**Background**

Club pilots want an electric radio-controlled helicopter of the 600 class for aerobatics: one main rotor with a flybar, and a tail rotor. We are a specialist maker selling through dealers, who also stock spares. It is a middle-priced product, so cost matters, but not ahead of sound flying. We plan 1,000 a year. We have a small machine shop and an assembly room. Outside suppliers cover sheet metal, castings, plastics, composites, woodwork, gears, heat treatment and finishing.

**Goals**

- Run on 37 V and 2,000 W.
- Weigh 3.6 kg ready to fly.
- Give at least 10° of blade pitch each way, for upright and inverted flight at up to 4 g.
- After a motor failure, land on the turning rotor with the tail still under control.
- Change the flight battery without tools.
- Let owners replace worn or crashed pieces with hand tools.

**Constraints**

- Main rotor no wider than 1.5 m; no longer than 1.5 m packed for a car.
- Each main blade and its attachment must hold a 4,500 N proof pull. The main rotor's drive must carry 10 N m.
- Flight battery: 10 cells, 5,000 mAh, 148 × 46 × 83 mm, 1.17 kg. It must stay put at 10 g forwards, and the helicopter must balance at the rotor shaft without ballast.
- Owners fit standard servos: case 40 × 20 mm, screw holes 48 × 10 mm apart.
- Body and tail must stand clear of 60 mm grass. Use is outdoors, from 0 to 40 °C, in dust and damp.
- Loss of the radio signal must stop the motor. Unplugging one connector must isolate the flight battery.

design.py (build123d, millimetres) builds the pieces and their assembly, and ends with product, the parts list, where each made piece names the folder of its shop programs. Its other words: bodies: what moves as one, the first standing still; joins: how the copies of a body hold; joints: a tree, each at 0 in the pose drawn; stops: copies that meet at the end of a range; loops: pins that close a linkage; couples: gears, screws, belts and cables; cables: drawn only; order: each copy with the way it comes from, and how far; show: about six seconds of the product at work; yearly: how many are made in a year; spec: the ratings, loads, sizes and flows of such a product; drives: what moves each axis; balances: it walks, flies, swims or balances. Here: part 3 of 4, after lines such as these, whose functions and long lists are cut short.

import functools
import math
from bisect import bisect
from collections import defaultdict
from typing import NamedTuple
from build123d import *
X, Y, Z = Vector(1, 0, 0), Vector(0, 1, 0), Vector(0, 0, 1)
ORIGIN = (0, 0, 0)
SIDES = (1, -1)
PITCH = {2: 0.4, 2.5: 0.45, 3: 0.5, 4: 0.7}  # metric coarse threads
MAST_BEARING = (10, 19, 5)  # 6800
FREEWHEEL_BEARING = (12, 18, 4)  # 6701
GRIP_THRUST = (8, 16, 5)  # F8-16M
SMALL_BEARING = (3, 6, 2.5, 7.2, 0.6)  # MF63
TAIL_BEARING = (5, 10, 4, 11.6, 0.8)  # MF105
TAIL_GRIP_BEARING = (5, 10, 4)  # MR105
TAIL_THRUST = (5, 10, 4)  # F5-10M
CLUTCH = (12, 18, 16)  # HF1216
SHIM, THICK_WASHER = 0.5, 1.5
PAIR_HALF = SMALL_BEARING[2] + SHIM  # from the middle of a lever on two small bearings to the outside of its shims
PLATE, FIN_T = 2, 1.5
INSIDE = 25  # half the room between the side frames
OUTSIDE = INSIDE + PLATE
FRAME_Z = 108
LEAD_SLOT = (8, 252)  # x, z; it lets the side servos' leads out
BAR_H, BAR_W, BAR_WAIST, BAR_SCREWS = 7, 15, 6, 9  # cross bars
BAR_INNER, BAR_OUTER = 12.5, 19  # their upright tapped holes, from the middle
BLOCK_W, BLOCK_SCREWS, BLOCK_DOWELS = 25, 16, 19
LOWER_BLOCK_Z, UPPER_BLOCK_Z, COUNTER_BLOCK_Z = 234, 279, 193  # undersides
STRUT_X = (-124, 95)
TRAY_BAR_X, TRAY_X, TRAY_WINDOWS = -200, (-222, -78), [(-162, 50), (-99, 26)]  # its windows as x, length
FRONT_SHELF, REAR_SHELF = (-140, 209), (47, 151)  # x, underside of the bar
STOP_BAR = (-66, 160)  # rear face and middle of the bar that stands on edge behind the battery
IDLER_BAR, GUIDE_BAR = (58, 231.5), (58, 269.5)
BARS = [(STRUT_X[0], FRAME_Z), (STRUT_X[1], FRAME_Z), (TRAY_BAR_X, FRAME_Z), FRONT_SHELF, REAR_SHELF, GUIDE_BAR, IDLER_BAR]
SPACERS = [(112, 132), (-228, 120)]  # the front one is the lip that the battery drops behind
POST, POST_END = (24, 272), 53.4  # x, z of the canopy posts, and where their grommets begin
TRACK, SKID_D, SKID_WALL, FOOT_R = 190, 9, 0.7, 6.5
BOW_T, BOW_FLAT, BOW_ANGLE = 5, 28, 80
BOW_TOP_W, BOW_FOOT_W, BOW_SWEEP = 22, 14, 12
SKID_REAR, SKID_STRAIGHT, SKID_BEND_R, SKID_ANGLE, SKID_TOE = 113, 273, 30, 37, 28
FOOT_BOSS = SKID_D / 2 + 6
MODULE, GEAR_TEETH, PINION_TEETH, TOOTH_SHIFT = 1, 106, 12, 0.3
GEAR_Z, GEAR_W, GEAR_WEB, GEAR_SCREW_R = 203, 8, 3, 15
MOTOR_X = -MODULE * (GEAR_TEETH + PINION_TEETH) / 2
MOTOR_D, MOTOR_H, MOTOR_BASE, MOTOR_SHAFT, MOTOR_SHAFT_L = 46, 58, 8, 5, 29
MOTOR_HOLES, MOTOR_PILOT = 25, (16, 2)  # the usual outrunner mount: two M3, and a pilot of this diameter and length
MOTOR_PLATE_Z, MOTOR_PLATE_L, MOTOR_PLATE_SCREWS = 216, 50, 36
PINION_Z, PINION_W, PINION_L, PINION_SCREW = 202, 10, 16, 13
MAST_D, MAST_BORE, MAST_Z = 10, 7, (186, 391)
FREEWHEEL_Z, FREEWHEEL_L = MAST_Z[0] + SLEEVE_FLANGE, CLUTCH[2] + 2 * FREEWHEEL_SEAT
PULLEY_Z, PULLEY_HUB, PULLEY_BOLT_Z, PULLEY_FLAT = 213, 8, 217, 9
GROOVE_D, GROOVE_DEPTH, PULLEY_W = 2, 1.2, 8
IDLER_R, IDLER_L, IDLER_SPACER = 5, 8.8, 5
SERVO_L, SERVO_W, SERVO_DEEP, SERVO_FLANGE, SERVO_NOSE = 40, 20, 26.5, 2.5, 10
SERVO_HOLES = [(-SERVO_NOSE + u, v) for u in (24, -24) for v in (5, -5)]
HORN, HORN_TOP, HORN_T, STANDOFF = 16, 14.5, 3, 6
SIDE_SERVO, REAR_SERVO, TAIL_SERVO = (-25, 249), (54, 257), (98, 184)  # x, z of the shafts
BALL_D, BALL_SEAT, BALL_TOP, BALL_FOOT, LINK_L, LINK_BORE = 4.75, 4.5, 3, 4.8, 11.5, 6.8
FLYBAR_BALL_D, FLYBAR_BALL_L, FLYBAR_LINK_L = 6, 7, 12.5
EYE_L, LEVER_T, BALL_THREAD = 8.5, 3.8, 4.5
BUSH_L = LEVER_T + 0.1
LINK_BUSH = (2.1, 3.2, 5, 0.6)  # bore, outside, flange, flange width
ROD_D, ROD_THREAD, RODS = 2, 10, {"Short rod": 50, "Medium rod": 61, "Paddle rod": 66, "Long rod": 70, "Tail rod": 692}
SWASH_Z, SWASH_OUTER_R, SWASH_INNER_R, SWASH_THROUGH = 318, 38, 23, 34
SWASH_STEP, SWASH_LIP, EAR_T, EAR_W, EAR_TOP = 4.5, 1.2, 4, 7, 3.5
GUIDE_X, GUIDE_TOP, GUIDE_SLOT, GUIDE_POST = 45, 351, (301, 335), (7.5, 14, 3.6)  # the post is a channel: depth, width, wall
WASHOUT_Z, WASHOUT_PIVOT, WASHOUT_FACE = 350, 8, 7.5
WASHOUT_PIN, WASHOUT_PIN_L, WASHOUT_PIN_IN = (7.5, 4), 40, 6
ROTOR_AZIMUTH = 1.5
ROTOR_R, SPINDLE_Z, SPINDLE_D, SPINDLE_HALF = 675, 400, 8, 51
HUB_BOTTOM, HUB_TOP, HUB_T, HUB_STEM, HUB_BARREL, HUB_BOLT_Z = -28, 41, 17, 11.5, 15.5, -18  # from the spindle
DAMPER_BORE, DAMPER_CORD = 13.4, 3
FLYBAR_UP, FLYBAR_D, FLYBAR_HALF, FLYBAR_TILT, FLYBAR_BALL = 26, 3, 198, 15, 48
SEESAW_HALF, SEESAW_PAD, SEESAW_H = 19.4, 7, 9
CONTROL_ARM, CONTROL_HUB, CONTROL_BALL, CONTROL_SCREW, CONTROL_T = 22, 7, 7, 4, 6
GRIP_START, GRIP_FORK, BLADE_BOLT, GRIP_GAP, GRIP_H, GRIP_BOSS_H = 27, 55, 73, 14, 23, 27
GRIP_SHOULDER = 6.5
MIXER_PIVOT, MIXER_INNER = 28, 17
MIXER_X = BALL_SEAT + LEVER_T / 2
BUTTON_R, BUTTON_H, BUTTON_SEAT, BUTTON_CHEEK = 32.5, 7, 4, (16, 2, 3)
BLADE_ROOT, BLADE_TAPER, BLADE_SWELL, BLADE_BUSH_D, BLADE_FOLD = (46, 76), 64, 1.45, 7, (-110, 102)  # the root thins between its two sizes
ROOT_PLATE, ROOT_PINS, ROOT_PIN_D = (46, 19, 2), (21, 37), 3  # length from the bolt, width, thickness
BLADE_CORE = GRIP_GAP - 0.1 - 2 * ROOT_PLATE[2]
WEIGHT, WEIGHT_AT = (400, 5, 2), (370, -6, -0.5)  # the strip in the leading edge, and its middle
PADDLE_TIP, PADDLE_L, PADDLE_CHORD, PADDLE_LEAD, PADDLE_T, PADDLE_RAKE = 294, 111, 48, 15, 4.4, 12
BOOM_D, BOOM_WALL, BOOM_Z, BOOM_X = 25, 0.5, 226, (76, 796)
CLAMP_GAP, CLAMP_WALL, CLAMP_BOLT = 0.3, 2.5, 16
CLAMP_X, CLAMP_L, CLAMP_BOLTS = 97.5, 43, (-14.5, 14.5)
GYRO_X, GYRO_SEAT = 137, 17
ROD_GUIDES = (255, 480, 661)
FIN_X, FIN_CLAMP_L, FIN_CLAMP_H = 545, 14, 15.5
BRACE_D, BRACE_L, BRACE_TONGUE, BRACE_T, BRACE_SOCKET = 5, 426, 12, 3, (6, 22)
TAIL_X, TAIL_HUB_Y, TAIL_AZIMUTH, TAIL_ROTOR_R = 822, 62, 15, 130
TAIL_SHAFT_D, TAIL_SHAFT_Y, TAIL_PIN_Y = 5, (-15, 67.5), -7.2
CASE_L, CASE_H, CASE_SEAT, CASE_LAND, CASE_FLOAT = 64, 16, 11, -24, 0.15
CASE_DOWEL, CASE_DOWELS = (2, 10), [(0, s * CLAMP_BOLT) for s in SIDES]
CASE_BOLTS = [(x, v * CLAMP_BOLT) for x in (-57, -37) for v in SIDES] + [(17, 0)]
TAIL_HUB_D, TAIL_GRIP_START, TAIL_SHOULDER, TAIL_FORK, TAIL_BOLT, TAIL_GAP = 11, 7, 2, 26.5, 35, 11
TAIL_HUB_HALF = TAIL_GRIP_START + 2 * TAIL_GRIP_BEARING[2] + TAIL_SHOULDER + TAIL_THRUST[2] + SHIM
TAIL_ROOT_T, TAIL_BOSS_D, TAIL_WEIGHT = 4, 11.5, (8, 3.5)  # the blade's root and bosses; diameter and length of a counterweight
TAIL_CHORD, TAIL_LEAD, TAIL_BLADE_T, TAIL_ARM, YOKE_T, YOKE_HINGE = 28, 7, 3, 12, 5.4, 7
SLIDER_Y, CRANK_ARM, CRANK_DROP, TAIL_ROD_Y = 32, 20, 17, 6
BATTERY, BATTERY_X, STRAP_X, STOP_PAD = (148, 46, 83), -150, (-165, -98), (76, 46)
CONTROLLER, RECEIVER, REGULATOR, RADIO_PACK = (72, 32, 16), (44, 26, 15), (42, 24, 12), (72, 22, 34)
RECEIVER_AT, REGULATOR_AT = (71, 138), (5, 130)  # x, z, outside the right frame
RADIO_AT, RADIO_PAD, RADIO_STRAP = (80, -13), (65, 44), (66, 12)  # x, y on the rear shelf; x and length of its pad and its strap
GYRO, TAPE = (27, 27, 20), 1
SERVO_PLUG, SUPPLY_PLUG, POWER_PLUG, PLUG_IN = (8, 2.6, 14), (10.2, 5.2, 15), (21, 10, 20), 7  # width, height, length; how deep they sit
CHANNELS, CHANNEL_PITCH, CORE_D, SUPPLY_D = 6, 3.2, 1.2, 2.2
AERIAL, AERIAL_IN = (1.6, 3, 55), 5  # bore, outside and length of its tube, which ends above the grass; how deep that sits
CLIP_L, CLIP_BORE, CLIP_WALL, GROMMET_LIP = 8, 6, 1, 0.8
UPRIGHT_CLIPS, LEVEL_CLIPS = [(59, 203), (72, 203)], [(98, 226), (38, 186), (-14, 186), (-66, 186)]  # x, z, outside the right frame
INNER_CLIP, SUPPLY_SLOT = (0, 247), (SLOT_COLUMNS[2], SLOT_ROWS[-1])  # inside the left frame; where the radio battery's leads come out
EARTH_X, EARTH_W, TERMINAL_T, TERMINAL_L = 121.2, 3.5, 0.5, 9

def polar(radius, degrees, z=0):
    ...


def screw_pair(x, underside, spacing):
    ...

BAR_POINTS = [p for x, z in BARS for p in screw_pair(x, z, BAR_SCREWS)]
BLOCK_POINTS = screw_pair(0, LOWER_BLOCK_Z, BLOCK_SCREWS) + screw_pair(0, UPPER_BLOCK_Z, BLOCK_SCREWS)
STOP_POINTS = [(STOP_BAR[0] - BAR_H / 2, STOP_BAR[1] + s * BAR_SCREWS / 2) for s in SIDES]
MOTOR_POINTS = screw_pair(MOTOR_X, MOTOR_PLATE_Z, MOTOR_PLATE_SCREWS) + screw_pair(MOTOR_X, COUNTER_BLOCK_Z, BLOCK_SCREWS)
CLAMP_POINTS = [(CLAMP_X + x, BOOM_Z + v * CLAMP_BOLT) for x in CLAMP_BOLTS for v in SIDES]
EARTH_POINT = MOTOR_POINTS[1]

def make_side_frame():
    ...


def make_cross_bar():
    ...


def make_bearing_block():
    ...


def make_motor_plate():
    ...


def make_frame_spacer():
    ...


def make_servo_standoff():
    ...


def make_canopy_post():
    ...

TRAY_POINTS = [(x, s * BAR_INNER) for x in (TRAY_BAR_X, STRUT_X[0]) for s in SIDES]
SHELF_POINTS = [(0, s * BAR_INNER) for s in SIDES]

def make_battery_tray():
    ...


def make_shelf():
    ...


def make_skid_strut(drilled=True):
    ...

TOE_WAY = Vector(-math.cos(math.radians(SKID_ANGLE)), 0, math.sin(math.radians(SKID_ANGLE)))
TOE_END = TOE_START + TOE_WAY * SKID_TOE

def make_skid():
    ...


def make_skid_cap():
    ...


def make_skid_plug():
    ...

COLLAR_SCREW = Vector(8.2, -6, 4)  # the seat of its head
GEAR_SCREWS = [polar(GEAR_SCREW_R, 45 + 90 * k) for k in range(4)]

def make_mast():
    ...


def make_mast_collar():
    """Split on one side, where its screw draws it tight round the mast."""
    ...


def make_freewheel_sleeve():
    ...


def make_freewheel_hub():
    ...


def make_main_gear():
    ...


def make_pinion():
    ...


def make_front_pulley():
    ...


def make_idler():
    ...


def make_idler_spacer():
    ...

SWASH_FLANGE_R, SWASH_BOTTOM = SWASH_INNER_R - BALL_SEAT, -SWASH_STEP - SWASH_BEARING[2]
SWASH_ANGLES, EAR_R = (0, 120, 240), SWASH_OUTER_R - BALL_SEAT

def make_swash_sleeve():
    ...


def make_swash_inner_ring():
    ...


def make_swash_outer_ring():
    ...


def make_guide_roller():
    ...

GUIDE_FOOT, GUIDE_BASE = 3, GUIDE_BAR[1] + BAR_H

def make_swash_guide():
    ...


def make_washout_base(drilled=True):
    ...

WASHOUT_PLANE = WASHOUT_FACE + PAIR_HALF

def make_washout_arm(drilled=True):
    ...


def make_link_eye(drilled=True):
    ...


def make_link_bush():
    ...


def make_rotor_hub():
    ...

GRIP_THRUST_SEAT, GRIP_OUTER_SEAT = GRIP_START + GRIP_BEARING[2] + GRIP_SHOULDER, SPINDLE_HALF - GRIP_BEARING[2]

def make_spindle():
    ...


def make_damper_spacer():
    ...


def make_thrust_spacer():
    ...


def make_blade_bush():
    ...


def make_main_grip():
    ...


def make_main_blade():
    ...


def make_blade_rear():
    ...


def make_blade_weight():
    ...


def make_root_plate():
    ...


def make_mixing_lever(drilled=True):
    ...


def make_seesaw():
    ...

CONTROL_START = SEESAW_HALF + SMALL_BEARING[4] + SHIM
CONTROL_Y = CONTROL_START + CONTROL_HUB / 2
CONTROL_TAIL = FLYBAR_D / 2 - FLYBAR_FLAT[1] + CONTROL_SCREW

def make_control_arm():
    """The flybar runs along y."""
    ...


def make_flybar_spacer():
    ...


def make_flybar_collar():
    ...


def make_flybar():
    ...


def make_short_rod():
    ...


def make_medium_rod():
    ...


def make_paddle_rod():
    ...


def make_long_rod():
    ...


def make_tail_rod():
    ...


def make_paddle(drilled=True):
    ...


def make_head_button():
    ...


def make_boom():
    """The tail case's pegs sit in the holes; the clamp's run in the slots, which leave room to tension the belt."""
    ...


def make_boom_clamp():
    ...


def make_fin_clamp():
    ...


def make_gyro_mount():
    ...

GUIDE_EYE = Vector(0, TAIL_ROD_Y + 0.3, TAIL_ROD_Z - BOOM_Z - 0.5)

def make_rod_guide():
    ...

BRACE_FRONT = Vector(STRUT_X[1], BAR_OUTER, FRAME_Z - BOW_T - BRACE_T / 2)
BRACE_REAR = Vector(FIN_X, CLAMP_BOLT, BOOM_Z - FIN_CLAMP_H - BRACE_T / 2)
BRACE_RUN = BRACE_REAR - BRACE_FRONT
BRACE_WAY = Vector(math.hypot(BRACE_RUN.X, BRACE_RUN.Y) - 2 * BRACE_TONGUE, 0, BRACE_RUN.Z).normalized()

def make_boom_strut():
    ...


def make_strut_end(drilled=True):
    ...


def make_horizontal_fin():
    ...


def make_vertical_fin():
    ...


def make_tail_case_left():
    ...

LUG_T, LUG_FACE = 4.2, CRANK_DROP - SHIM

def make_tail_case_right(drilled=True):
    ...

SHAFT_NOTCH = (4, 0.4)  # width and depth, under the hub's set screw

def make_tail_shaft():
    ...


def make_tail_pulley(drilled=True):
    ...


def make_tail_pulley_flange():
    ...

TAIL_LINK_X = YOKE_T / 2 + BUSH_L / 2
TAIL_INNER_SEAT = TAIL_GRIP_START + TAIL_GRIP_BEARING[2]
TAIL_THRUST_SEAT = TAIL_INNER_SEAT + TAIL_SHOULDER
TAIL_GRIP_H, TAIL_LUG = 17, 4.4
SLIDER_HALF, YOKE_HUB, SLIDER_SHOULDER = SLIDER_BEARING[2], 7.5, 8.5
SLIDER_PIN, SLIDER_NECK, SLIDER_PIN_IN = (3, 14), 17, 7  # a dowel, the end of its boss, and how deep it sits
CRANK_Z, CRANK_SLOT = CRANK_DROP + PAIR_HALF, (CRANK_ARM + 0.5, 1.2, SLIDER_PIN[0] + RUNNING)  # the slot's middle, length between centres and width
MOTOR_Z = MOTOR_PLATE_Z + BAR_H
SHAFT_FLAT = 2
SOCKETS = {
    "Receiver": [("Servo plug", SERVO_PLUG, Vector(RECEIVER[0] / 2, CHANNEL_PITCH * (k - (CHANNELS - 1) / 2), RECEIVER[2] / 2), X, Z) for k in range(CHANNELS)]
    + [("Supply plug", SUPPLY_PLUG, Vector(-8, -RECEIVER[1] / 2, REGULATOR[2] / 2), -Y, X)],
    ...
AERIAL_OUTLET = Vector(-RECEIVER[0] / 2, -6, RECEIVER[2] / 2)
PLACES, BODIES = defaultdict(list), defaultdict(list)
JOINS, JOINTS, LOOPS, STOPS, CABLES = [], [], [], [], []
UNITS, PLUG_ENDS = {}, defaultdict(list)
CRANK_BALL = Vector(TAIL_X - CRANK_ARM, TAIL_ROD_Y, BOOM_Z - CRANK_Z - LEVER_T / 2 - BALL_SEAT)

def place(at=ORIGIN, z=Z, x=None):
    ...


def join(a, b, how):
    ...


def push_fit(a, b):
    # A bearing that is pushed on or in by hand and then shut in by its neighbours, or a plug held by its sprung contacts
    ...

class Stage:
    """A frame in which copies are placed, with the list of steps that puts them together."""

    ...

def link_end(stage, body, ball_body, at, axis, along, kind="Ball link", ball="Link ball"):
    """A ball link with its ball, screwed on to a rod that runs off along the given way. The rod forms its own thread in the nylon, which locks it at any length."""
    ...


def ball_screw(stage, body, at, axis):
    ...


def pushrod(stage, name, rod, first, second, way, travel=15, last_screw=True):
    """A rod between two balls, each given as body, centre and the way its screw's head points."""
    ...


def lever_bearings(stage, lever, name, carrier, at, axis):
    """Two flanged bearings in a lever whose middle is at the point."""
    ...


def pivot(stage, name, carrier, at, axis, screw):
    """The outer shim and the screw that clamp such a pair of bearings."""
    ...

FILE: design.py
def hinged_link(stage, name, stud, hinge, ball, way):
    """An eye on a bush at one end and a ball link at the other; each end as body, centre and axis. The ball's screw is left out."""
    (carrier, a, axis_a), (ball_body, b, axis_b) = hinge, ball
    along, group = (Vector(b) - Vector(a)).normalized(), stage.aside()
    group.put("Link eye", name, a, axis_a, along)
    group.screws(stud, name, [Vector(a) + along * (EYE_L - 4 + float(stud.rpartition("x")[2]))], along)
    link_end(group, name, ball_body, b, axis_b, -along)
    stage.fit(name, group, way, 12)
    stage.put("Link bush", carrier, Vector(a) - axis_a * BUSH_L / 2, axis_a, travel=8)
    stage.screws("Screw M2x10", carrier, [Vector(a) + axis_a * (BUSH_L / 2 + LINK_BUSH[3])], axis_a)
    stage.joint(name, "hinge", carrier, a, axis_a)
    stage.loop(name, ball_body, b, axis_b, type="ball")


def on_frame(points, side, y=OUTSIDE):
    return [(x, side * y, z) for x, z in points]


def servo(stage, name, at, out, nose, horn, limits, grip):
    """A servo through a side frame, with four screws and nuts; grip is what lies under its flange."""
    here = stage.inner(place(at, out, nose))
    if grip > PLATE:
        here.step([here.copy("Servo standoff", "frame", (x, y, -STANDOFF)) for x, y in SERVO_HOLES], Z, 10)
    case = "Tail servo" if name == "tail servo" else "Swash servo"
    stage.step([stage.copy(case, "frame", at, out, nose), stage.copy(case + " horn", name, at, out, horn)], out, 35)
    here.screws("Screw M2.5x14" if grip > PLATE else "Screw M2.5x8", "frame", [(x, y, SERVO_FLANGE) for x, y in SERVO_HOLES], Z)
    here.screws("Nut M2.5", "frame", [(x, y, -grip) for x, y in SERVO_HOLES], -Z)
    stage.joint(name, "hinge", "frame", at, out if case == "Tail servo" else horn.cross(Z), range=limits)
    return name, Vector(at) + horn * HORN + out * (HORN_TOP + BALL_SEAT), out


def side_frame(stage, side):
    """A plate with its swash servo and canopy post; gives the servo's ball."""
    plate = stage.put("Side frame", "frame", (0, OUTSIDE if side > 0 else -INSIDE, 0), -Y, X)
    if side > 0:
        for at in on_frame([LEAD_SLOT, SUPPLY_SLOT], side, INSIDE + PLATE / 2):
            join(stage.put("Slot grommet", "frame", at, Y, X), plate, "snap")
    clips = [(at, way) for points, way in ((UPRIGHT_CLIPS, Z), (LEVEL_CLIPS, X)) for at in on_frame(points, side)] if side > 0 else [(*on_frame([INNER_CLIP], side, INSIDE), X)]
    for at, way in clips:
        join(stage.put("Cable clip", "frame", at, Y, way), plate, "glue")
    ball = servo(stage, ("left", "right")[side > 0] + " servo", *on_frame([SIDE_SERVO], side), Y * side, -Z, X, [-45, 45], PLATE)
    stage.put("Canopy post", "frame", *on_frame([POST], side), Y * side)
    stage.screws("Screw M3x8", "frame", on_frame([POST], side, INSIDE), Y * -side)
    return ball


def bearing_block(stage, name, kind, shaft_body, at, z, way, travel=20):
    group = stage.aside()
    block = group.put("Bearing block", "frame", at, z)
    inner, outer = group.bearing(kind, shaft_body, "frame", Vector(at) + z * (BAR_H - MAST_BEARING[2]), z)
    join(outer, block, "glue")
    stage.fit(name, group, way, travel)
    return inner


def build_idlers(stage):
    group, (x, z) = stage.aside(), IDLER_BAR
    group.put("Cross bar", "frame", (x, 0, z))
    for side, name in zip(SIDES, ("right idler", "left idler")):
        here = group.inner(Pos(x, side * BAR_INNER, BOOM_Z))
        here.put("Shim", "frame", (0, 0, IDLER_SPACER / 2 + SMALL_BEARING[2]), way=-Z)
        roller = here.aside()
        idler = roller.put("Idler", name)
        push_fit(roller.bearing("Small bearing", "frame", name, (0, 0, IDLER_SPACER / 2), Z)[1], idler)
        roller.put("Idler spacer", "frame", (0, 0, -IDLER_SPACER / 2), way=-Z)
        push_fit(roller.bearing("Small bearing", "frame", name, (0, 0, -IDLER_SPACER / 2), -Z)[1], idler)
        here.fit(name, roller, -Z, 15)
        here.put("Shim", "frame", (0, 0, -IDLER_SPACER / 2 - SMALL_BEARING[2]), -Z)
        here.screws("Screw M3x16", "frame", [(0, 0, -IDLER_SPACER / 2 - SMALL_BEARING[2] - SHIM)], -Z)
        here.joint(name, "hinge", "frame", ORIGIN, Z)
    stage.fit("idlers", group, -Y, 55)
    stage.screws("Screw M3x8", "frame", on_frame(screw_pair(x, z, BAR_SCREWS), 1), Y)


def build_drive(stage):
    rotor = stage.inner(Rot(0, 0, ROTOR_AZIMUTH))
    stage.joint("main rotor", "hinge", "frame", (0, 0, UPPER_BLOCK_Z), -Z, moves="main gear")
    mast_rings = []
    for name, underside, way in (("lower block", LOWER_BLOCK_Z, -Z), ("upper block", UPPER_BLOCK_Z, Z)):  # their screws are tightened once the mast lines them up
        mast_rings.append(bearing_block(stage, name, "Mast bearing", "main rotor", (0, 0, underside + BAR_H * (way == -Z)), way, -Y))
        stage.screws("Screw M3x8", "frame", on_frame(screw_pair(0, underside, BLOCK_SCREWS), 1), Y)

    gear = stage.aside()
    hub = gear.put("Freewheel hub", "main gear", (0, 0, FREEWHEEL_Z))
    middle = Z * (FREEWHEEL_Z + FREEWHEEL_L / 2)
    clutch = gear.put("Roller clutch", "main gear", middle - Z * CLUTCH[2] / 2, way=-Z)
    for s in SIDES:
        join(gear.bearing("Freewheel bearing", "main rotor", "main gear", middle + Z * s * (FREEWHEEL_L / 2 - FREEWHEEL_BEARING[2]), Z * s)[1], hub, "glue")
    gear.put("Main gear", "main gear", (0, 0, GEAR_Z))
    gear.screws("Button screw M3x8", "main gear", [p + Z * (GEAR_Z + GEAR_W) for p in GEAR_SCREWS], Z)
    turning = gear.inner(rotor.frame)
    sleeve = turning.put("Freewheel sleeve", "main rotor", (0, 0, MAST_Z[0]), way=-Z, travel=40)
    turning.put("Front pulley", "main rotor", (0, 0, PULLEY_Z))
    join(clutch, hub, "press")
    # The clutch holds one way only: its rollers wedge on the sleeve while the motor drives, and let the rotor run on when it stops
    stage.joint("freewheel", "hinge", "main gear", middle, -Z, moves="main rotor", holds_by=[clutch, sleeve])
    stage.fit("main gear", gear, -Y, 90)
    stage.put("Belt", "frame", (0, 0, BOOM_Z), way="threaded")  # its far end is pulled through the boom with a wire once that is on
    mast = rotor.put("Mast", "main rotor", (0, 0, MAST_Z[0]), travel=110)
    for ring in mast_rings:
        push_fit(ring, mast)
    rotor.screws("Screw M3x25", "main rotor", [(0, -PULLEY_FLAT, PULLEY_BOLT_Z)], -Y)
    rotor.screws("Locknut M3", "main rotor", [(0, PULLEY_FLAT, PULLEY_BOLT_Z)], Y)
    collar = rotor.inner(Pos(0, 0, UPPER_BLOCK_Z + BAR_H))
    join(collar.put("Mast collar", "main rotor", travel=110), mast, "clamp")
    collar.screws("Screw M3x12", "main rotor", [COLLAR_SCREW], -Y)

    motor = stage.aside().inner(Pos(MOTOR_X, 0, 0))
    mesh = polar(1, 180 / PINION_TEETH + 180)
    motor.step([motor.copy("Motor stator", "frame", (0, 0, MOTOR_Z)), motor.copy("Motor rotor", "motor", (0, 0, MOTOR_Z), Z, mesh)], Z, 10)
    motor.put("Pinion", "motor", (0, 0, PINION_Z), Z, mesh, way=-Z, travel=30)
    motor.screws("Set screw M3x3", "motor", [mesh * (SHAFT_FLAT + 3) + Z * (PINION_Z + PINION_SCREW)], mesh)
    plate = motor.put("Motor plate", "frame", (0, 0, MOTOR_PLATE_Z), way=-Z, travel=35)
    motor.screws("Screw M3x12", "frame", [(0, s * MOTOR_HOLES / 2, MOTOR_PLATE_Z) for s in SIDES], -Z)
    dowels = [motor.put("Dowel 4x28", "frame", (0, s * BLOCK_DOWELS, COUNTER_BLOCK_Z + 1), way=-Z, travel=10) for s in SIDES]
    push_fit(bearing_block(motor, "counter block", "Counter bearing", "motor", (0, 0, COUNTER_BLOCK_Z), Z, -Z), "Motor rotor-1")
    for dowel in dowels:
        join(dowel, plate, "glue")
        join(dowel, "Bearing block-3", "glue")
    stage.fit("motor", motor, [-X * 5, -Y * 70])
    stage.put("Ring terminal", "frame", *on_frame([EARTH_POINT], 1), Y, -X)
    stage.screws("Screw M3x8", "frame", on_frame([EARTH_POINT], 1, OUTSIDE + TERMINAL_T) + on_frame([p for p in MOTOR_POINTS if p != EARTH_POINT], 1), Y)
    stage.joint("motor", "hinge", "frame", (MOTOR_X, 0, MOTOR_Z + MOTOR_BASE), -Z)


def cross_bar(stage, points, frame, shelf=None):
    """A bar, with the shelf of that name if it has one, is screwed to the right plate as soon as it is put there."""
    bar = stage.aside().inner(frame)
    bar.put("Cross bar", "frame")
    if shelf:
        bar.put("Shelf", "frame", Z * BAR_H)
        bar.screws("Countersunk screw M3x8", "frame", [(x, y, BAR_H + PLATE) for x, y in SHELF_POINTS], Z)
        stage.fit(shelf, bar, -Y, 55)
    else:
        stage.steps.append({**bar.steps[0], "from": list(-Y)})
    stage.screws("Screw M3x8", "frame", on_frame(points, 1), Y)


def build_chassis(stage):
    """Everything between the plates goes on to the right one, and the left one closes the frame. Gives the servos' balls."""
    balls = {"right": side_frame(stage, 1),
             "rear": servo(stage, "rear servo", *on_frame([REAR_SERVO], 1, INSIDE - STANDOFF), -Y, -X, -X, [-45, 45], STANDOFF + PLATE),
             "tail": servo(stage, "tail servo", *on_frame([TAIL_SERVO], 1, INSIDE), -Y, Z, Z, [-19.5, 29], PLATE)}
    link_end(stage, "tail rod", *balls["tail"], (CRANK_BALL - balls["tail"][1]).normalized())
    ball_screw(stage, *balls["tail"])
    for x, z in BARS[:-1]:
        cross_bar(stage, screw_pair(x, z, BAR_SCREWS), Pos(x, 0, z), {FRONT_SHELF: "front shelf", REAR_SHELF: "rear shelf"}.get((x, z)))
    build_idlers(stage)
    for x, z in SPACERS:
        stage.put("Frame spacer", "frame", (x, 0, z), Y, way=-Y, travel=20)
        stage.screws("Screw M3x8", "frame", on_frame([(x, z)], 1), Y)
    stage.put("Battery tray", "frame", (0, 0, FRAME_Z + BAR_H), travel=20)
    stage.screws("Countersunk screw M3x8", "frame", [(x, y, FRAME_Z + BAR_H + PLATE) for x, y in TRAY_POINTS], Z)
    taped(stage, "Controller", (FRONT_SHELF[0], 0, FRONT_SHELF[1] + BAR_H + PLATE), "Shelf-1")
    build_drive(stage)
    cross_bar(stage, STOP_POINTS, place((STOP_BAR[0], 0, STOP_BAR[1]), -X, Z), "battery stop")
    join(stage.put("Stop pad", "frame", (STOP_BAR[0] - BAR_H - PLATE, 0, STOP_BAR[1]), -X, Z, travel=10), "Shelf-3", "glue")
    stage.put("Boom clamp", "frame", (CLAMP_X, 0, BOOM_Z), Y, way=X, travel=50)
    stage.put("Boom clamp", "frame", (CLAMP_X, 0, BOOM_Z), -Y)
    left = stage.aside()
    balls["left"] = side_frame(left, -1)
    stage.fit("left side", left, -Y, 45)
    stage.screws("Screw M3x8", "frame", on_frame(BAR_POINTS + STOP_POINTS + SPACERS + BLOCK_POINTS + MOTOR_POINTS, -1), -Y)
    return balls


def taped(stage, piece, at, on, z=Z, x=X):
    """A unit on its foam tape, with its plugs."""
    here = stage.inner(place(Vector(at) + z * TAPE, z, x))
    pad = here.put(piece + " tape", "frame", -Z * TAPE, travel=3)
    unit = here.put(piece, "frame")
    join(pad, on, "glue")
    join(unit, pad, "glue")
    UNITS[piece] = here
    for plug, size, mouth, out, across in SOCKETS[piece]:
        tip = mouth - out * PLUG_IN
        push_fit(here.put(plug, "frame", tip, out, across, travel=PLUG_IN + 3), unit)
        PLUG_ENDS[piece].append((Vector(here.point(tip + out * size[2])), Vector(here.way(-out))))
    return unit


def strapped(stage, strap, pack, plate, at, size):
    """at is the point on the plate under the strap."""
    name = stage.put(strap, "frame", Vector(at) + Z * (size[2] + TAPE - PLATE) / 2, way="tied")
    join(name, pack, "tie")
    join(name, plate, "tie")


RADIO_FLOOR = REAR_SHELF[1] + BAR_H + PLATE


def build_radio(stage):
    """Receiver, aerial and switch are outside the right frame, where a finger reaches them; the radio battery slides in from the open rear"""
    receiver = taped(stage, "Receiver", *on_frame([RECEIVER_AT], 1), "Side frame-1", Y, Z)
    join(UNITS["Receiver"].put("Aerial tube", "frame", AERIAL_OUTLET + X * AERIAL_IN, -X, travel=10), receiver, "glue")
    taped(stage, "Regulator", *on_frame([REGULATOR_AT], 1), "Side frame-1", Y, X)
    x, y = RADIO_AT
    join(stage.put("Radio battery tape", "frame", (RADIO_PAD[0], y, RADIO_FLOOR), way=[Z, X * 80]), "Shelf-2", "glue")
    pack = stage.put("Radio battery", "frame", (x, y, RADIO_FLOOR + TAPE), way=X, travel=80)
    strapped(stage, "Radio strap", pack, "Shelf-2", (RADIO_STRAP[0], y, RADIO_FLOOR), RADIO_PACK)


def build_landing_gear(stage):
    for x in STRUT_X:
        stage.put("Skid strut", "frame", (x, 0, FRAME_Z), way=-Z)
    stage.screws("Screw M3x10", "frame", [(STRUT_X[0], s * BAR_OUTER, FRAME_Z - BOW_T) for s in SIDES], -Z)
    for s in SIDES:
        here = stage.inner(Pos(SKID_REAR, s * TRACK / 2, FOOT_R))
        skid = here.put("Skid", "frame", way=-X, travel=SKID_STRAIGHT)
        join(here.put("Skid cap", "frame", ORIGIN, X), skid, "glue")
        join(here.put("Skid plug", "frame", TOE_END, TOE_WAY), skid, "glue")
    stage.screws("Set screw M3x6", "frame", [(x - BOW_SWEEP, s * TRACK / 2, FOOT_R + FOOT_BOSS) for x in STRUT_X for s in SIDES], Z)


def build_boom(stage):
    boom = stage.put("Boom", "frame", (BOOM_X[0], 0, BOOM_Z), X, Y, travel=TAIL_X)  # drawn back to tension the belt, then clamped
    stage.screws("Screw M3x60", "frame", on_frame(CLAMP_POINTS, -1), -Y)
    stage.screws("Locknut M3", "frame", on_frame(CLAMP_POINTS, 1), Y)
    join(stage.put("Earth clip", "frame", (EARTH_X, 0, BOOM_Z), X, Y, travel=TAIL_X), boom, "clamp")  # on a band that is masked from the anodising
    mount = stage.put("Gyro mount", "frame", (GYRO_X, 0, BOOM_Z), X, Y, travel=TAIL_X)
    join(mount, boom, "glue")
    taped(stage, "Gyro", (GYRO_X, 0, BOOM_Z + GYRO_SEAT), mount)
    for x in ROD_GUIDES:
        join(stage.put("Rod guide", "frame", (x, 0, BOOM_Z), X, GUIDE_EYE.normalized(), travel=TAIL_X + 30 - x), boom, "glue")

    for s in SIDES:
        stage.put("Fin clamp", "frame", (FIN_X, 0, BOOM_Z), Z * s)
    stage.put("Horizontal fin", "frame", (FIN_X, 0, BOOM_Z + FIN_CLAMP_H))
    for s in SIDES:
        front, rear = (Vector(p.X, s * p.Y, p.Z) for p in (BRACE_FRONT, BRACE_REAR))
        heading = Vector(BRACE_RUN.X, s * BRACE_RUN.Y).normalized()
        along, strut = heading * BRACE_WAY.X + Z * BRACE_WAY.Z, stage.aside()
        rod = strut.put("Boom strut", "frame", (front + rear) / 2, along)
        join(strut.put("Strut end", "frame", front, Z, heading, way=-along), rod, "glue")
        join(strut.put("Strut end", "frame", rear, -Z, -heading, way=along), rod, "glue")
        stage.fit(("left", "right")[s > 0] + " boom strut", strut, -Z, 20)
    stage.screws("Screw M3x14", "frame", [(STRUT_X[1], s * BAR_OUTER, BRACE_FRONT.Z - BRACE_T / 2) for s in SIDES], -Z)
    stage.screws("Screw M3x40", "frame", [(FIN_X, s * CLAMP_BOLT, BOOM_Z + FIN_CLAMP_H + FIN_T) for s in SIDES], Z)
    stage.screws("Locknut M3", "frame", [(FIN_X, s * CLAMP_BOLT, BRACE_REAR.Z - BRACE_T / 2) for s in SIDES], -Z)


def blade_bolt(stage, body, x, height, screw, nut, head=Z):
    stage.screws(screw, body, [X * x + head * height / 2], head)
    stage.screws(nut, body, [X * x - head * height / 2], -head)


def thrust_bearing(stage, kind, grip, shaft_body, x):
    stage.step([stage.copy(kind + " cage", grip, (x, 0, 0), X), stage.copy(kind + " race", shaft_body, (x, 0, 0), X)], X, 45)

def build_tail(stage, servo_ball):
    tail = stage.inner(Pos(TAIL_X, 0, BOOM_Z))
    spin_frame = Rot(0, -TAIL_AZIMUTH, 0)
    tail.joint("tail rotor", "hinge", "frame", ORIGIN, Y)
    shaft = tail.aside().inner(spin_frame)
    shaft.put("Tail shaft", "tail rotor", ORIGIN, Y)
    shaft.put("Tail pulley", "tail rotor", ORIGIN, Y, way=-Y, travel=30)
    join(shaft.put("Spring pin", "tail rotor", (-5, TAIL_PIN_Y, 0), X), "Tail shaft-1", "press")
    tail.fit("tail shaft", shaft, -Y, 80)
    tail.put("Tail pulley flange", "tail rotor", (0, PULLEY_W / 2, 0), Y, travel=70)
    for s, piece in zip(SIDES, ("Tail case right", "Tail case left")):
        half = tail.aside()
        case = half.put(piece, "frame", ORIGIN, Y * s)
        inner, outer = half.bearing("Tail bearing", "tail rotor", "frame", Y * s * (CASE_SEAT - TAIL_BEARING[4] + TAIL_BEARING[2]), Y * -s, travel=20)
        push_fit(outer, case)
        push_fit(inner, "Tail shaft-1")
        for x, z in CASE_DOWELS * (s > 0):
            join(half.put("Dowel 2x10", "frame", (x, CASE_DOWEL[1] / 2, z), -Y, travel=10), case, "glue")
        tail.fit(piece, half, Y * s, 70)
    tail.put("Vertical fin", "frame", (0, -CASE_H, 0), -Y)
    tail.screws("Screw M3x40", "frame", [(x, -CASE_H - FIN_T * (x < 0), z) for x, z in CASE_BOLTS], -Y)
    tail.screws("Locknut M3", "frame", [(x, CASE_H, z) for x, z in CASE_BOLTS], Y)

    slider = tail.aside().inner(Pos(0, SLIDER_Y, 0))
    ring = slider.put("Slider ring", "slider ring", ORIGIN, Y, -Z)
    join(slider.put("Dowel 3x14", "slider ring", -Z * (SLIDER_NECK - SLIDER_PIN_IN), -Z, travel=10), ring, "glue")
    for s in SIDES:
        push_fit(slider.bearing("Slider bearing", "tail slider", "slider ring", ORIGIN, Y * s)[1], ring)
    sleeve = slider.put("Slider sleeve", "tail slider", ORIGIN, Y, way=-Y)
    yoke = slider.inner(spin_frame).put("Pitch yoke", "tail slider", Y * SLIDER_HALF, Y)
    join(yoke, sleeve, "press")
    tail.fit("tail slider", slider, Y, 45)
    slider.joint("tail slider", "slide", "tail rotor", ORIGIN, Y)
    slider.joint("slider ring", "hinge", "tail slider", ORIGIN, Y)

    crank, lever = Vector(-CRANK_ARM, SLIDER_Y, -CRANK_Z), tail.aside()
    tail.put("Washer M3", "frame", crank + Z * PAIR_HALF, way=-Z, travel=10)
    tail.put("Shim", "frame", crank + Z * SMALL_BEARING[2], way=-Z, travel=10)
    lever_bearings(lever, lever.put("Bellcrank", "bellcrank", crank, -Z, X), "bellcrank", "frame", crank, Z)
    tail.fit("bellcrank", lever, -Z, 10)
    pivot(tail, "bellcrank", "frame", crank, -Z, "Screw M3x16")
    tail.screws("Locknut M3", "frame", [(-CRANK_ARM, SLIDER_Y, LUG_T - LUG_FACE)], Z)
    tail.loop("bellcrank", "slider ring", crank + X * CRANK_ARM, Z, type="slot", along=list(X))

    rotor = tail.inner(spin_frame * place(Y * TAIL_HUB_Y, -Y))  # the blades along x, their thrust along z
    hub = rotor.aside()
    stubs = hub.put("Tail hub", "tail rotor", ORIGIN, X, Z)
    for k, turn in enumerate((0, 180), 1):
        side, grip = hub.inner(Rot(0, 0, turn)), f"tail grip {k}"
        barrel = side.aside()
        shell = barrel.put("Tail grip", grip)
        push_fit(barrel.bearing("Tail grip bearing", "tail rotor", grip, X * TAIL_GRIP_START, X, way=-X)[1], shell)
        side.fit(grip, barrel, X, 15)
        thrust_bearing(side, "Tail thrust", grip, "tail rotor", TAIL_THRUST_SEAT)
        side.put("Tail shim", "tail rotor", X * (TAIL_THRUST_SEAT + TAIL_THRUST[2]), X)
        side.bearing("Tail grip bearing", "tail rotor", grip, X * (TAIL_HUB_HALF - TAIL_GRIP_BEARING[2]), X, travel=25)
        side.put("Washer M3", "tail rotor", X * TAIL_HUB_HALF, X)
        join(side.screws("Screw M3x6", "tail rotor", [X * (TAIL_HUB_HALF + 0.5)], X)[0], stubs, "glue")
        side.joint(grip, "hinge", "tail rotor", X * TAIL_INNER_SEAT, X)
    rotor.fit("tail hub", hub, -Z, 20)
    rotor.screws("Set screw M3x4", "tail rotor", [Y * -(TAIL_SHAFT_D / 2 - SHAFT_NOTCH[1] + 4)], -Y)
    for k, turn in enumerate((0, 180), 1):
        side, grip = rotor.inner(Rot(0, 0, turn)), f"tail grip {k}"
        ball = Vector(TAIL_LINK_X, -TAIL_ARM, 0)
        hinged_link(side, f"tail link {k}", "Stud M2x10", ("tail slider", ball + Z * (TAIL_HUB_Y - SLIDER_Y - SLIDER_HALF - YOKE_HINGE), X), (grip, ball, -X), -Y)
        ball_screw(side, grip, ball, -X)
        side.put("Tail blade", grip, X * TAIL_BOLT, way=X)
        for s in SIDES:
            side.put("Tail weight", grip, (TAIL_BOLT, 0, s * TAIL_GRIP_H / 2), Z * s, travel=8)
        blade_bolt(side, grip, TAIL_BOLT, TAIL_GRIP_H + 2 * TAIL_WEIGHT[1], "Screw M3x30", "Locknut M3", -Z)

    # The long rod is passed through its guides and screwed into the servo's link
    front, rear = servo_ball[1], CRANK_BALL
    along = (rear - front).normalized()
    stage.put("Tail rod", "tail rod", (front + rear - along * RODS["Tail rod"]) / 2, along, travel=RODS["Tail rod"])
    link_end(stage, "tail rod", "bellcrank", rear, -Z, -along)
    ball_screw(stage, "bellcrank", rear, -Z)
    stage.joint("tail rod", "ball", "tail servo", front, -Y)
    stage.loop("tail rod", "bellcrank", rear, -Z, type="ball")


def build_washout(stage):
    """The washout's base, arms and links, on the swashplate's inner ring."""
    stage.joint("washout", "slide", "main rotor", Z * WASHOUT_Z, Z)
    washout, ball = stage.aside(), Vector(-SWASH_INNER_R, 0, SWASH_Z)
    washout.put("Washout base", "washout", Z * WASHOUT_Z)
    for k, turn in enumerate((0, 180), 1):
        side, at, name = washout.inner(Rot(0, 0, turn)), Vector(-WASHOUT_PIVOT, WASHOUT_PLANE, WASHOUT_Z), f"washout arm {k}"
        arm = side.aside()
        lever_bearings(arm, arm.put("Washout arm", name, at, Y), name, "washout", at, Y)
        hinged_link(arm, f"washout link {k}", "Stud M2x22", (name, (-SWASH_INNER_R, 0, WASHOUT_Z), -Y), ("swash ring", ball, -X), -Y)
        side.put("Shim", "washout", at - Y * PAIR_HALF, Y, travel=8)
        side.fit(name, arm, [Y * 3, -X * 25])
        pivot(side, name, "washout", at, Y, "Screw M3x12")
    stage.fit("washout", washout, Z, 20)
    for turn in (0, 180):
        ball_screw(stage.inner(Rot(0, 0, turn)), "swash ring", ball, -X)


def build_swashplate(stage, servo_balls):
    rotor, centre = stage.inner(Rot(0, 0, ROTOR_AZIMUTH)), Z * SWASH_Z
    rotor.joint("swash ball", "slide", "main rotor", centre, Z)
    rotor.joint("swash ring", "ball", "swash ball", centre, Z)
    stage.joint("swashplate", "hinge", "swash ring", centre + Z * (SWASH_BOTTOM - SWASH_STEP) / 2, Z)
    plate = rotor.aside()
    inner_ring = plate.put("Swash inner ring", "swash ring", centre)
    ball = [plate.copy("Swash ball", "swash ball", centre), plate.copy("Swash ball race", "swash ring", centre)]
    plate.step(ball, Z, 12)
    join(plate.put("Swash sleeve", "swash ball", centre, travel=16), ball[0], "glue")
    build_washout(plate)
    fixed = stage.aside()
    outer_ring = fixed.put("Swash outer ring", "swashplate", centre)
    inner, outer = fixed.bearing("Swash bearing", "swash ring", "swashplate", centre + Z * SWASH_BOTTOM, Z)
    plate.fit("outer ring", fixed, -Z, 20)
    for pair in ((outer, outer_ring), (inner, inner_ring), (ball[1], inner_ring)):
        join(*pair, "glue")
    stage.fit("swashplate", plate, Z, 90)

    for angle, name in zip(SWASH_ANGLES, ("rear", "right", "left")):
        ball = ("swashplate", polar(SWASH_OUTER_R, angle, SWASH_Z), polar(1, angle))
        way = -Y if name == "rear" else (ball[2] + servo_balls[name][2]).normalized()
        pushrod(stage, name + " rod", "Short rod" if name == "rear" else "Medium rod", servo_balls[name], ball, way, last_screw=name != "rear")
    pin = stage.aside().inner(Pos(centre))
    pin.screws("Screw M2x25", "swashplate", [X * (EAR_R - EAR_T + 25)], X)
    pin.put("Guide roller", "guide roller", X * (GUIDE_X - 1), X, way=-X)
    pin.put("Nut M2", "swashplate", X * (SWASH_OUTER_R + BALL_TOP), X, way=-X)
    stage.fit("guide pin", pin, X, 15)
    pin.joint("guide roller", "turn-slide", "swashplate", X * (GUIDE_X + 2), X)
    stage.put("Swash guide", "frame", (GUIDE_BAR[0], 0, GUIDE_BASE), way=X)
    stage.screws("Screw M3x8", "frame", [(GUIDE_BAR[0], y, GUIDE_BASE + GUIDE_FOOT) for _, y in SHELF_POINTS], Z)
    stage.loop("frame", "guide roller", (GUIDE_X + 2, 0, SWASH_Z), X, type="slot", along=list(Z))


def build_head(stage):
    rotor = stage.inner(Rot(0, 0, ROTOR_AZIMUTH) * Pos(0, 0, SPINDLE_Z))
    head, bar = rotor.aside(), Z * FLYBAR_UP
    sides = [(k, Rot(0, 0, turn)) for k, turn in enumerate((0, 180), 1)]
    hub = head.put("Rotor hub", "main rotor")
    for _, turn in sides:
        side = head.inner(turn)
        join(side.put("Dowel 2x40", "main rotor", (*WASHOUT_PIN, HUB_BOTTOM + WASHOUT_PIN_IN), -Z), hub, "glue")
        join(side.bearing("Small bearing", "seesaw", "main rotor", bar + X * (SEESAW_PAD + SHIM + SMALL_BEARING[2]), -X, way=[-X * 4, Y * 20])[1], hub, "glue")
        for k in (1.5, 0.5):
            side.put("O-ring", "main rotor", X * (HUB_BARREL - k * DAMPER_CORD), X)
    spindle = head.put("Spindle", "main rotor", ORIGIN, X, travel=70)

    seesaw = head.aside()
    block = seesaw.put("Seesaw", "seesaw", bar)
    rings = [seesaw.inner(turn).bearing("Small bearing", "flybar", "seesaw", bar + Y * (CONTROL_START - SHIM - SMALL_BEARING[2]), Y) for _, turn in sides]
    head.fit("seesaw", seesaw, Y, 35)
    for _, turn in sides:
        side = head.inner(turn)
        side.put("Shim", "seesaw", bar + X * SEESAW_PAD, X, way=Y)
        side.put("Shim", "seesaw", bar + X * (SEESAW_PAD + SHIM + SMALL_BEARING[2]), X)
        side.screws("Screw M3x8", "seesaw", [bar + X * (SEESAW_PAD + 2 * SHIM + SMALL_BEARING[2])], X)
    flybar = head.put("Flybar", "flybar", bar - Y * FLYBAR_HALF, Y, X, travel=FLYBAR_HALF + 30)
    for inner, outer in rings:
        join(outer, block, "glue")
        push_fit(inner, flybar)
    head.joint("seesaw", "hinge", "main rotor", bar, X, range=[-FLYBAR_TILT, FLYBAR_TILT], holds_by="load")
    head.joint("flybar", "hinge", "seesaw", bar, Y)
    STOPS.extend({"joint": "seesaw", "at": s * FLYBAR_TILT, "between": [block, hub]} for s in SIDES)

    for k, turn in sides:
        side, grip, lever = head.inner(turn), f"grip {k}", f"mixing lever {k}"
        side.put("Damper spacer", "main rotor", X * HUB_BARREL, X, travel=40)
        barrel = side.aside()
        shell = barrel.put("Main grip", grip)
        join(barrel.bearing("Grip bearing", "main rotor", grip, X * GRIP_START, X, way=-X)[1], shell, "glue")
        at = Vector(MIXER_X, -MIXER_PIVOT, 0)
        barrel.put("Shim", grip, at + X * SMALL_BEARING[2], X, way=-X)
        mixer = barrel.aside()
        lever_bearings(mixer, mixer.put("Mixing lever", lever, at, -X, -Y), lever, grip, at, X)
        barrel.fit(lever, mixer, -X, 10)
        barrel.put("Shim", grip, at - X * SMALL_BEARING[2], -X)
        barrel.screws("Screw M3x12", grip, [at - X * PAIR_HALF], -X)
        side.fit(grip, barrel, X, 50)
        thrust_bearing(side, "Grip thrust", grip, "main rotor", GRIP_THRUST_SEAT)
        side.put("Thrust spacer", "main rotor", X * (GRIP_THRUST_SEAT + GRIP_THRUST[2]), X, travel=45)
        side.bearing("Grip bearing", "main rotor", grip, X * GRIP_OUTER_SEAT, X, travel=45)
        side.put("Thick washer M4", "main rotor", X * SPINDLE_HALF, X, travel=40)
        join(side.screws("Screw M4x10", "main rotor", [X * (SPINDLE_HALF + THICK_WASHER)], X)[0], spindle, "glue")
        side.joint(grip, "hinge", "main rotor", X * (GRIP_START + GRIP_SHOULDER), X)
        side.joint(lever, "hinge", grip, at, X)

    for k, turn in sides:
        side = head.inner(turn)
        side.put("Shim", "flybar", bar + Y * (CONTROL_START - SHIM), Y, travel=FLYBAR_HALF)
        side.put("Control arm", "flybar", bar + Y * CONTROL_Y, way=Y, travel=FLYBAR_HALF)
        side.screws("Set screw M3x4", "flybar", [bar + Y * CONTROL_Y - X * CONTROL_TAIL], -X)
        side.put("Flybar spacer", "flybar", bar + Y * (CONTROL_START + CONTROL_HUB), Y, travel=FLYBAR_HALF)
    for k, turn in sides:
        side, name, lever = head.inner(turn), f"mixer link {k}", f"mixing lever {k}"
        low, high, link = -Y * FLYBAR_BALL, bar - Y * FLYBAR_BALL, side.aside()
        link.screws("Stud M2x14", name, [low + Z * ((FLYBAR_UP + LINK_L - FLYBAR_LINK_L) / 2 + 7)], Z)
        link_end(link, name, lever, low, -X, Z)
        link_end(link, name, "flybar", high, -Y, -Z, "Flybar link", "Flybar ball")
        side.fit(name, link, -Y, FLYBAR_HALF)
        ball_screw(side, lever, low, -X)
        side.joint(name, "ball", lever, low, -X)
        side.loop(name, "flybar", high, Y, type="ball")
        collar = high - Y * FLYBAR_BALL_L / 2
        side.put("Flybar collar", "flybar", collar, -Y, Z, travel=FLYBAR_HALF)
        side.screws("Set screw M3x3", "flybar", [collar - Y * 2.5 + Z * (FLYBAR_D / 2 + 3)], Z)
        join(side.put("Paddle", "flybar", bar - Y * (PADDLE_TIP - PADDLE_L), Z, -Y, way=-Y), flybar, "glue")
    rotor.fit("head", head, Z, 70)
    rotor.screws("Screw M3x30", "main rotor", [(HUB_STEM, 0, HUB_BOLT_Z)], X)
    rotor.screws("Locknut M3", "main rotor", [(-HUB_STEM, 0, HUB_BOLT_Z)], -X)

    for k, turn in sides:
        side = rotor.inner(turn)
        pushrod(side, f"pitch rod {k}", "Long rod", ("swash ring", (0, -SWASH_INNER_R, SWASH_Z - SPINDLE_Z), -Y), (f"mixing lever {k}", (0, -MIXER_INNER, 0), -X),
                [-X * 11, Z * 9, -Y * 70])
        pushrod(side, f"paddle rod {k}", "Paddle rod", (f"washout arm {k}", (CONTROL_ARM, WASHOUT_PLANE + LEVER_T / 2 + BALL_SEAT, WASHOUT_Z - SPINDLE_Z), Y),
                ("flybar", (CONTROL_ARM, CONTROL_BALL, FLYBAR_UP), -Y), [-Z * 10, Y * 50])
    rotor.put("Head button", "main rotor", Z * HUB_TOP)
    rotor.screws("Screw M3x10", "main rotor", [Z * (HUB_TOP + BUTTON_SEAT)], Z)

    for k, turn in sides:
        side, name = rotor.inner(turn), f"blade {k}"
        blade = side.aside().inner(Pos(BLADE_BOLT, 0, 0))
        wood = blade.put("Main blade", name)
        join(blade.put("Blade rear", name, way=Y), wood, "glue")
        join(blade.put("Blade weight", name, WEIGHT_AT, way=-Z, travel=8), wood, "glue")
        join(blade.put("Blade filler", name, way="poured"), wood, "glue")
        plates = [blade.put("Root plate", name, Z * s * BLADE_CORE / 2, Z * s, travel=8) for s in SIDES]
        through = [blade.put("Blade bush", name)] + [blade.put("Dowel 3x14", name, (x, 0, -GRIP_GAP / 2)) for x in ROOT_PINS]
        for plate in plates:
            for other in (wood, *through):
                join(plate, other, "glue")
        for other in through:
            join(other, wood, "glue")
        side.fit(name, blade, X, 30)
        blade_bolt(side, f"grip {k}", BLADE_BOLT, GRIP_BOSS_H, "Screw M4x35", "Locknut M4")
        side.joint(name, "hinge", f"grip {k}", X * BLADE_BOLT, Z, range=list(BLADE_FOLD), holds_by=[f"Main grip-{k}", plates[0]])
        STOPS.extend({"joint": name, "at": end, "between": [wood, f"Main grip-{k}"]} for end in BLADE_FOLD)


def build_cabin(stage):
    floor = FRAME_Z + BAR_H + PLATE
    way = [Z * 6, -X * BATTERY[0]]  # over the lip, clear of the anti-slip pad
    join(stage.put("Battery pad", "frame", (BATTERY_X, 0, floor), way=[Z * 8, way[1]]), "Battery tray-1", "glue")
    pack = stage.put("Flight battery", "frame", (BATTERY_X, 0, floor + TAPE), way=way)
    for x in STRAP_X:
        strapped(stage, "Battery strap", pack, "Battery tray-1", (x, 0, floor), BATTERY)
    join(stage.put("Canopy pad", "frame", (TRAY_BAR_X, 0, FRAME_Z), -Z, travel=10), f"Cross bar-{BARS.index((TRAY_BAR_X, FRAME_Z)) + 1}", "glue")
    canopy = stage.aside()
    halves = [canopy.put("Canopy right", "frame"), canopy.put("Canopy left", "frame", way=-Y, travel=20)]
    window = canopy.put("Window", "frame", travel=40)
    join(*halves, "glue")  # over a strip of the same sheet inside the seam
    for k, (s, half) in enumerate(zip(SIDES, halves), 1):
        grommet = canopy.put("Grommet", "frame", *on_frame([POST], s, POST_END), Y * s)
        join(window, half, "glue")
        join(grommet, half, "snap")
        join(grommet, f"Canopy post-{k}", "snap")
    stage.fit("canopy", canopy, -X, 330)


def route(start, way_points, end):
    """Points with the way that a cable runs through them; each end is given as such a pair."""
    points = [Vector(p) for p in (start[0], *way_points, end[0])]
    ways = [start[1], *[((b - a).normalized() + (c - b).normalized()).normalized() for a, b, c in zip(points, points[1:], points[2:])], end[1]]
    return list(zip(points, ways))


def cable(d, colour, stations):
    CABLES.append({"d": d, "finish": colour + " rubber", "through": [["frame", SHOP.point(p), SHOP.way(w)] for p, w in stations]})


def lead(d, colour, *path):
    cable(d, colour, route(*path))


def ribbon(*path, across=Y, colours=("black", "red", "white")):
    """Cores side by side: minus, plus and signal. They leave the plug at the path's end spread along across."""
    stations = []
    for point, way in route(*path)[::-1]:
        across = (across - way * across.dot(way)).normalized()
        stations.insert(0, (point, way, across))
    for k, colour in enumerate(colours):
        cable(CORE_D, colour, [(point + side * CORE_D * (k - (len(colours) - 1) / 2), way) for point, way, side in stations])


def shifted(end, by):
    return end[0] + by, end[1]


def outlet(unit, at, way):
    return Vector(UNITS[unit].point(at)), Vector(UNITS[unit].way(way))


def clipped(at, way, aside=0, y=OUTSIDE + 4.8):
    """Points through a clip on a frame, off its middle by aside."""
    middle = Vector(at[0], y, at[1]) + way.cross(Y) * aside
    return [middle + way * k * CLIP_L for k in (-0.75, 0.75)]


def build_power_leads():
    (battery_plug, motor_plug), front = PLUG_ENDS["Controller"], BATTERY_X - BATTERY[0] / 2
    for y, colour in ((5.5, "red"), (-5.5, "black")):
        way = [(front - 15, y, 180), (front - 21, y, 194), (front - 14, y, 209), (front + 4, y, 221), (front + 20, y, battery_plug[0].Z)]
        lead(7, colour, ((front, y, 174), -X), way, shifted(battery_plug, Y * y))  # over its sleeve
    for y, colour in ((6, "red"), (0, "black"), (-6, "blue")):
        base, plug = Vector(MOTOR_X - math.sqrt((MOTOR_D / 2 - 0.5) ** 2 - y ** 2), y, MOTOR_Z + MOTOR_BASE / 2), motor_plug[0] + Y * y
        cable(4.8, colour, [(base, -X), (plug + X * 30 - Z * 5, Z), (plug + X * 15 + Z * 15, -X), (plug, -Z)])
    for side, colour in zip(SIDES, ("red", "black")):
        apart, (x, z), y = side * SUPPLY_D * 0.6, SUPPLY_SLOT, RADIO_AT[1]
        plug = PLUG_ENDS["Regulator"][0][0] - X * apart
        cable(SUPPLY_D, colour, [((RADIO_AT[0] - RADIO_PACK[0] / 2, y - apart, z + 4), -X), ((x - 2 - apart, y + 13, z + 1), Y), ((x - 2 - apart, OUTSIDE - 1, z), Y),
                                 ((x - 11, plug.Y, z - 1 + apart), -X), (plug, -Z)])
        lead(SUPPLY_D, colour, outlet("Regulator", (REGULATOR[0] / 2, apart, REGULATOR[2] / 2), X), [], shifted(PLUG_ENDS["Receiver"][-1], -Z * apart))


def build_wiring():
    """The radio's leads run in clips outside the right frame, clear of motor, gear and pulley"""
    channel, (servo_clip, gyro_clip), (boom_clip, *low_clips) = PLUG_ENDS["Receiver"], UPRIGHT_CLIPS, LEVEL_CLIPS
    (slot_x, slot_z), lane, out = LEAD_SLOT, CORE_D + 0.1, OUTSIDE + 4.8

    def above(plug):
        return [plug[0] + Z * 8]

    way = [(-108, 27, 226), (-100, out, 210), (-88, out, 192), *[p for at in low_clips[::-1] for p in clipped(at, X)], (56, 33.5, 183)]
    ribbon(outlet("Controller", (28, CONTROLLER[1] / 2, 8), Y), way + above(channel[0]), channel[0])
    for k, s in enumerate(SIDES):
        x, z = SIDE_SERVO[0] + SERVO_W / 2, INNER_CLIP[1]
        behind_mast = [*clipped(INNER_CLIP, X, y=4 - INSIDE), (15, -14, z + 1), (19, 0, z + 3), (slot_x + 7, 14, slot_z)]
        inside = [(-7, 15, z + 2)] if s > 0 else [(-10.5, -17, z), *behind_mast]
        through = [(slot_x - 5 * s, y, slot_z) for y in (INSIDE - 3, OUTSIDE + 1)]
        outside = [(slot_x + 4 - 5 * s, out + 1, slot_z - 3), (32 - s, out, 232 - s), (53 - s, out, 218 - s), *clipped(servo_clip, -Z, (k - 1) * lane)]
        ribbon(((x, s * 12, z), X), inside + through + outside + above(channel[1 + k]), channel[1 + k])
    way = [(36, 39, 254), (34, 36, 243), (45, 33.5, 231), (57, out, 220), *clipped(servo_clip, -Z, lane)]
    ribbon(((REAR_SERVO[0] - SERVO_NOSE, 41, REAR_SERVO[1]), -X), way + above(channel[3]), channel[3])
    for s, plug, colours in zip(SIDES, channel[4:], (("black", "red", "white"), ("yellow",))):
        x = -6.5 - 2.5 * s
        way = [(GYRO_X + x, 25, 250), (GYRO_X + x - 6, out, 233 + s), *clipped(boom_clip, -X, -s * lane), (77 - s, out, 222 + s), *clipped(gyro_clip, -Z, -s * lane)]
        ribbon(outlet("Gyro", (x, GYRO[1] / 2, GYRO[2] / 2), Y), way + above(plug), plug, colours=colours)
    ribbon(((TAIL_SERVO[0], 46, TAIL_SERVO[1] + SERVO_NOSE), Z), [(103, 46, 210), (122, 43, 226), (139, 35, 247)], PLUG_ENDS["Gyro"][0], across=X)
    lead(CORE_D, "grey", outlet("Receiver", AERIAL_OUTLET + X * AERIAL_IN, -X), [], outlet("Receiver", AERIAL_OUTLET + X * (AERIAL_IN - AERIAL[2]), -X))

    flat, (x, z) = OUTSIDE + CLIP_WALL + 0.7, EARTH_POINT  # the earth lead lies under the others
    way = [(EARTH_X + 0.5, 26, BOOM_Z), (116, flat + 0.8, BOOM_Z), *clipped(boom_clip, -X, y=flat), (77, flat, 222), *clipped(gyro_clip, -Z, y=flat), (66, flat, 188),
           *[p for at in low_clips for p in clipped(at, -X, y=flat)], (x - 14, flat, 195), (x - 18, flat, z - 7)]
    lead(CORE_D, "black", ((EARTH_X, BOOM_D / 2 + 3, BOOM_Z), Y), way, ((x - TERMINAL_L, OUTSIDE + 1.4, z), X))


SHOP = Stage()
SERVO_BALLS = build_chassis(SHOP)
build_landing_gear(SHOP)
build_boom(SHOP)
build_tail(SHOP, SERVO_BALLS["tail"])
build_swashplate(SHOP, SERVO_BALLS)
build_head(SHOP)
build_radio(SHOP)
build_cabin(SHOP)
build_power_leads()
build_wiring()


def copies(piece, shape):
    return [shape.moved(where) for where in PLACES[piece]]


def thread(d, start, end, male=False):
    return {"male": male, "d": d, "pitch": PITCH[d], "from": list(start), "to": list(end)}


def end_threads(d, length, threaded):
    return [thread(d, ORIGIN, (0, 0, threaded), True), thread(d, (0, 0, length), (0, 0, length - threaded), True)]


def made(folder, material, finish, **more):
    return {"folder": folder, "material": material, "finish": finish, **more}


def shanked(d, length, shank):
    """A rotor bolt: its plain shank runs through all that it carries, so no thread lies in a shear plane."""
    return {"bought": f"long-shank socket cap bolt M{d} x {length}, shank {shank}, grade 12.9", "finish": "blackened steel", "threads": [thread(d, (0, 0, -length), (0, 0, -shank), True)]}


def flying(rotor, collective=0, forward=0, sideways=0, tail=0, flybar=0):
    servos = {name + " servo": round(collective + polar(forward, angle).X + polar(sideways, angle).Y, 1) for angle, name in zip(SWASH_ANGLES, ("rear", "right", "left"))}
    return {"move": {"main rotor": rotor, **servos, "tail servo": tail, "seesaw": flybar, "freewheel": 0}, "seconds": 1.2, "steady": True}


# The window is smoked and see-through
CARBON, NYLON, ACETAL = ("phenolic laminate", "#17171a plastic"), ("PA6-GF30", "black plastic"), ("acetal (POM)", "black plastic")
TOUGH_NYLON = ("PA6", "black plastic")
BLACK_ALLOY, BRIGHT_ALLOY = ("aluminium 6061-T6", "black anodised"), ("aluminium 6061-T6", "aluminium")
SHAFTING, STAINLESS, WIRE, BRASS = ("hardened shaft steel", "steel"), ("stainless steel 303", "stainless steel"), ("stainless steel 304", "stainless steel"), ("brass C360", "brass")
BLADE_PAINT = "#f0dcb0 paint"
MOTOR_NAME = "brushless outrunner motor 37 V 510 rpm/V 2000 W"
SWASH_SERVO_NAME, TAIL_SERVO_NAME = "digital standard servo 6 V 0.9 N m", "digital tail servo 6 V 0.35 N m"

if __name__ == "__main__":
    assembly = Compound(children=[
        *copies("Side frame", make_side_frame()),  # Side frame
        *copies("Battery tray", make_battery_tray()),  # Battery tray
        *copies("Shelf", make_shelf()),  # Shelf
        *copies("Horizontal fin", make_horizontal_fin()),  # Horizontal fin
        *copies("Vertical fin", make_vertical_fin()),  # Vertical fin
        *copies("Boom strut", make_boom_strut()),  # Boom strut
        *copies("Cross bar", make_cross_bar()),  # Cross bar
        *copies("Bearing block", make_bearing_block()),  # Bearing block
        *copies("Motor plate", make_motor_plate()),  # Motor plate
        *copies("Frame spacer", make_frame_spacer()),  # Frame spacer
        *copies("Servo standoff", make_servo_standoff()),  # Servo standoff
        *copies("Canopy post", make_canopy_post()),  # Canopy post
        *copies("Skid strut", make_skid_strut()),  # Skid strut
        *copies("Skid", make_skid()),  # Skid
        *copies("Skid cap", make_skid_cap()),  # Skid cap
        *copies("Skid plug", make_skid_plug()),  # Skid plug
        *copies("Mast", make_mast()),  # Mast
        *copies("Mast collar", make_mast_collar()),  # Mast collar
        *copies("Freewheel sleeve", make_freewheel_sleeve()),  # Freewheel sleeve
        *copies("Freewheel hub", make_freewheel_hub()),  # Freewheel hub
        *copies("Main gear", make_main_gear()),  # Main gear
        *copies("Pinion", make_pinion()),  # Pinion
        *copies("Front pulley", make_front_pulley()),  # Front pulley
        *copies("Idler", make_idler()),  # Idler
        *copies("Idler spacer", make_idler_spacer()),  # Idler spacer
        *copies("Swash inner ring", make_swash_inner_ring()),  # Swash inner ring
        *copies("Swash sleeve", make_swash_sleeve()),  # Swash sleeve
        *copies("Swash outer ring", make_swash_outer_ring()),  # Swash outer ring
        *copies("Guide roller", make_guide_roller()),  # Guide roller
        *copies("Swash guide", make_swash_guide()),  # Swash guide
        *copies("Washout base", make_washout_base()),  # Washout base
        *copies("Washout arm", make_washout_arm()),  # Washout arm
        *copies("Link eye", make_link_eye()),  # Link eye
        *copies("Link bush", make_link_bush()),  # Link bush
        *copies("Rotor hub", make_rotor_hub()),  # Rotor hub
        *copies("Spindle", make_spindle()),  # Spindle
        *copies("Damper spacer", make_damper_spacer()),  # Damper spacer
        *copies("Thrust spacer", make_thrust_spacer()),  # Thrust spacer
        *copies("Main grip", make_main_grip()),  # Main grip
        *copies("Main blade", make_main_blade()),  # Main blade
        *copies("Blade rear", make_blade_rear()),  # Blade rear
        *copies("Blade weight", make_blade_weight()),  # Blade weight
        *copies("Root plate", make_root_plate()),  # Root plate
        *copies("Blade bush", make_blade_bush()),  # Blade bush
        *copies("Mixing lever", make_mixing_lever()),  # Mixing lever
        *copies("Seesaw", make_seesaw()),  # Seesaw
        *copies("Control arm", make_control_arm()),  # Control arm
        *copies("Flybar spacer", make_flybar_spacer()),  # Flybar spacer
        *copies("Flybar collar", make_flybar_collar()),  # Flybar collar
        *copies("Flybar", make_flybar()),  # Flybar
        *copies("Paddle", make_paddle()),  # Paddle
        *copies("Head button", make_head_button()),  # Head button
        *copies("Short rod", make_short_rod()),  # Short rod
        *copies("Medium rod", make_medium_rod()),  # Medium rod
        *copies("Paddle rod", make_paddle_rod()),  # Paddle rod
        *copies("Long rod", make_long_rod()),  # Long rod
        *copies("Tail rod", make_tail_rod()),  # Tail rod
        *copies("Boom", make_boom()),  # Boom
        *copies("Boom clamp", make_boom_clamp()),  # Boom clamp
        *copies("Fin clamp", make_fin_clamp()),  # Fin clamp
        *copies("Gyro mount", make_gyro_mount()),  # Gyro mount
        *copies("Rod guide", make_rod_guide()),  # Rod guide
        *copies("Strut end", make_strut_end()),  # Strut end
        *copies("Tail case left", make_tail_case_left()),  # Tail case left
        *copies("Tail case right", make_tail_case_right()),  # Tail case right
        *copies("Tail shaft", make_tail_shaft()),  # Tail shaft
        *copies("Tail pulley", make_tail_pulley()),  # Tail pulley
        *copies("Tail pulley flange", make_tail_pulley_flange()),  # Tail pulley flange
